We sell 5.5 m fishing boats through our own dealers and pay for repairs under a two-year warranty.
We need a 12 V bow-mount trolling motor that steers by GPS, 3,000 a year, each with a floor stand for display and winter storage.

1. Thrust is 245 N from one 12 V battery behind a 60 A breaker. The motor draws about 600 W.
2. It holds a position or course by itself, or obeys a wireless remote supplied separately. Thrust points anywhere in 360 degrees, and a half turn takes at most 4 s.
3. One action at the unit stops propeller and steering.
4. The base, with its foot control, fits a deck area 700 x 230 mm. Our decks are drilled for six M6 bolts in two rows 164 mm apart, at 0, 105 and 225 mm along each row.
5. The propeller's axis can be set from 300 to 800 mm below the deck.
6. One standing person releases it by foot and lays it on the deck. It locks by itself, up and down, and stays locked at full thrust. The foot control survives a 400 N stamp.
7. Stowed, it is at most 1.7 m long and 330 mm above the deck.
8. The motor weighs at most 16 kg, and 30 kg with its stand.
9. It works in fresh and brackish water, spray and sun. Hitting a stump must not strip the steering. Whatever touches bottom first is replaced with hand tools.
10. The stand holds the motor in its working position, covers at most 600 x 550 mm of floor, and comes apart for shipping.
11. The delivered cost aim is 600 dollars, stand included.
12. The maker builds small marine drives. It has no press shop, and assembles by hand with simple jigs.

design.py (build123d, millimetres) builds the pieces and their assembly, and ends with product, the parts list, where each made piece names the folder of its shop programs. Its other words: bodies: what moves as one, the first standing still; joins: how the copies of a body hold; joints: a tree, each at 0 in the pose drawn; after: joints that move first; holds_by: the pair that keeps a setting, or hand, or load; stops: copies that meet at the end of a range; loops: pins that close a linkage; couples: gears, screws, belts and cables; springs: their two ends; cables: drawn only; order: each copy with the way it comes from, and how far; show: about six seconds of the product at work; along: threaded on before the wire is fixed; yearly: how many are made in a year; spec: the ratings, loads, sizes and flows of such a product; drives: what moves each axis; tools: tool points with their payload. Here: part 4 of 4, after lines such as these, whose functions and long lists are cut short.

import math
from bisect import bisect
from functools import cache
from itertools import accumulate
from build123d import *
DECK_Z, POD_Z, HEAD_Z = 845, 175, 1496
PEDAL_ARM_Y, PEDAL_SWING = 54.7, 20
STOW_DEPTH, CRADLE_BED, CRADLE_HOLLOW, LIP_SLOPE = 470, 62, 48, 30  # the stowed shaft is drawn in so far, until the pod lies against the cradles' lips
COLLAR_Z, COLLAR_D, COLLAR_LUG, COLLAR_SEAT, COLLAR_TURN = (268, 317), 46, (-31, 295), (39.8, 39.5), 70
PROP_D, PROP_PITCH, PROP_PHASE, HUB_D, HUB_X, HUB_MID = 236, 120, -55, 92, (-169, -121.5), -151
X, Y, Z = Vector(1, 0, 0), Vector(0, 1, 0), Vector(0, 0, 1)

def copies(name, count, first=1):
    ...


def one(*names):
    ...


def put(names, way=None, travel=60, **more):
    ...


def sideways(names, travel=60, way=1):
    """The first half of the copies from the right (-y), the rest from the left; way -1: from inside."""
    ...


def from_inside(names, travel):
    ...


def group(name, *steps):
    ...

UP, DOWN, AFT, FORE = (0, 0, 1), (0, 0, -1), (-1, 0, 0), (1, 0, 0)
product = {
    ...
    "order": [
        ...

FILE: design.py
        *from_inside(copies("Cradle spacer", 2), 30), *sideways(copies("Cradle screw", 2)), *from_inside(copies("Cradle washer", 2), 14), *from_inside(copies("Cradle nut", 2), 14),

        group("pedal", put("Pedal rod-1"), *sideways(copies("Pedal arm", 2)), put(copies("Pedal tread", 2), Z), *sideways(copies("Tread screw", 2)), *sideways(copies("Tread nut", 2), 30, -1)),
        put("Battery inlet-1", Z, 90), put(copies("Inlet screw", 2), Z, 90), put("Lead clamp-1", Z, 90), put(copies("Lead clamp screw", 2), Z, 90),
        put("@pedal", Z, 80), *sideways(copies("Pedal screw", 2)), *sideways(copies("Latch bar", 2)), *sideways(copies("Guide screw", 4)), *sideways(copies("Pedal pin", 2)), *sideways(copies("Spring post", 2)),
        put(copies("Latch spring", 2), Z), put(copies("Deck bolt", 4), Z, 90), *sideways(one("Right cover", "Left cover")), put(copies("Cover screw", 4), Z),

        group("shell", put("Pod shell-1"), put("Pod socket-1", Z), put("Skeg tab-1", -Z), put("Lead grommet-1", path=[[0, 0, -15], [-70, 0, 0]]), put(copies("Magnet spacer", 2), X, 120), put(copies("Magnet", 2), X, 120), put("Socket cap-1", Z)),
        group("brushes", put("Brush carrier-1"), put(copies("Brush", 2), -X), put(copies("Brush spring", 2), -X), put("Brush plate-1", -X)),
        group("armature", put("Armature shaft-1"), put("Armature core-1", -X, 230), put("Commutator-1", -X, 140), put("Armature winding-1", in_place="wound"),
              *[put(name, -X, 110) for name in ("Steel thrust washer-1", "Nylon thrust washer-1", "Steel thrust washer-2", "Nylon thrust washer-2")], put(one("Nose bearing outer ring", "Nose bearing inner ring"), X)),
        group("nose", put("Pod nose-1"), put("Pod O-ring-2", -X)),
        group("pod", put("Pod tail-1"), put("Tail bush-1", X), put("Propeller seal-2", -X), put("Propeller seal-1", -X), put("Pod O-ring-1", X), put("@brushes", X), put(copies("Brush screw", 2), X),
              put("@armature", X, 140), put("@shell", X, 190), put("@nose", X), put(copies("Sealing washer", 2), -X), put(copies("Through-bolt", 2), -X, 220),
              put("Skeg-1", -Y), put(copies("Skeg screw", 2), -Y), put("Socket O-ring-1", Z), put("Shaft-1", Z), put("Lead seal-1", Z)),
        put("@pod", -Z, 700), put("Depth collar-1", Z, 380), put("Collar nut-1", -Y.rotate(Axis.Z, COLLAR_TURN)), put("Collar knob-1", Y.rotate(Axis.Z, COLLAR_TURN)),
        group("head", put("Head tray-1"), put("Gland nut-2", Z), put("Upper strain relief-1", -Z), put("Navigation board-1", Z), put(copies("Navigation screw", 4), Z)),
        put("@head", Z), put("Cross bolt-1", -Y), put("Cross nut-1", Y), put("Head gasket-1", Z), put("Head cover-1", Z), put(copies("Head screw", 4), -Z),
        put("Drive pin-1", Y.rotate(Axis.X, PROP_PHASE), 130), put("Propeller-1", -X), put("Propeller washer-1", -X), put("Propeller nut-1", -X), put("Anode-1", -X),
    ],
    "show": [
        {"move": {"propeller": 720, "steer": -90}, "seconds": 0.9, "steady": True},
        {"move": {"propeller": 2160, "steer": 120}, "seconds": 1.6, "steady": True},
        {"move": {"propeller": 2880, "steer": 0}, "seconds": 0.9, "steady": True},
        {"move": {"pedal": PEDAL_SWING}, "seconds": 0.4},
        {"move": {"tilt": 90}, "seconds": 1.2},
        {"move": {"pedal": 0, "steer": 90}, "seconds": 0.6},
        {"move": {"depth": STOW_DEPTH}, "seconds": 0.9},
    ],
    "spec": {"grams": 13900 + 12000, "volts": 12, "watts": 600,
             "loads": [{"on": "Pod shell-1", "newtons": 245, "way": FORE, "at": [0, 0, POD_Z]}]},
}
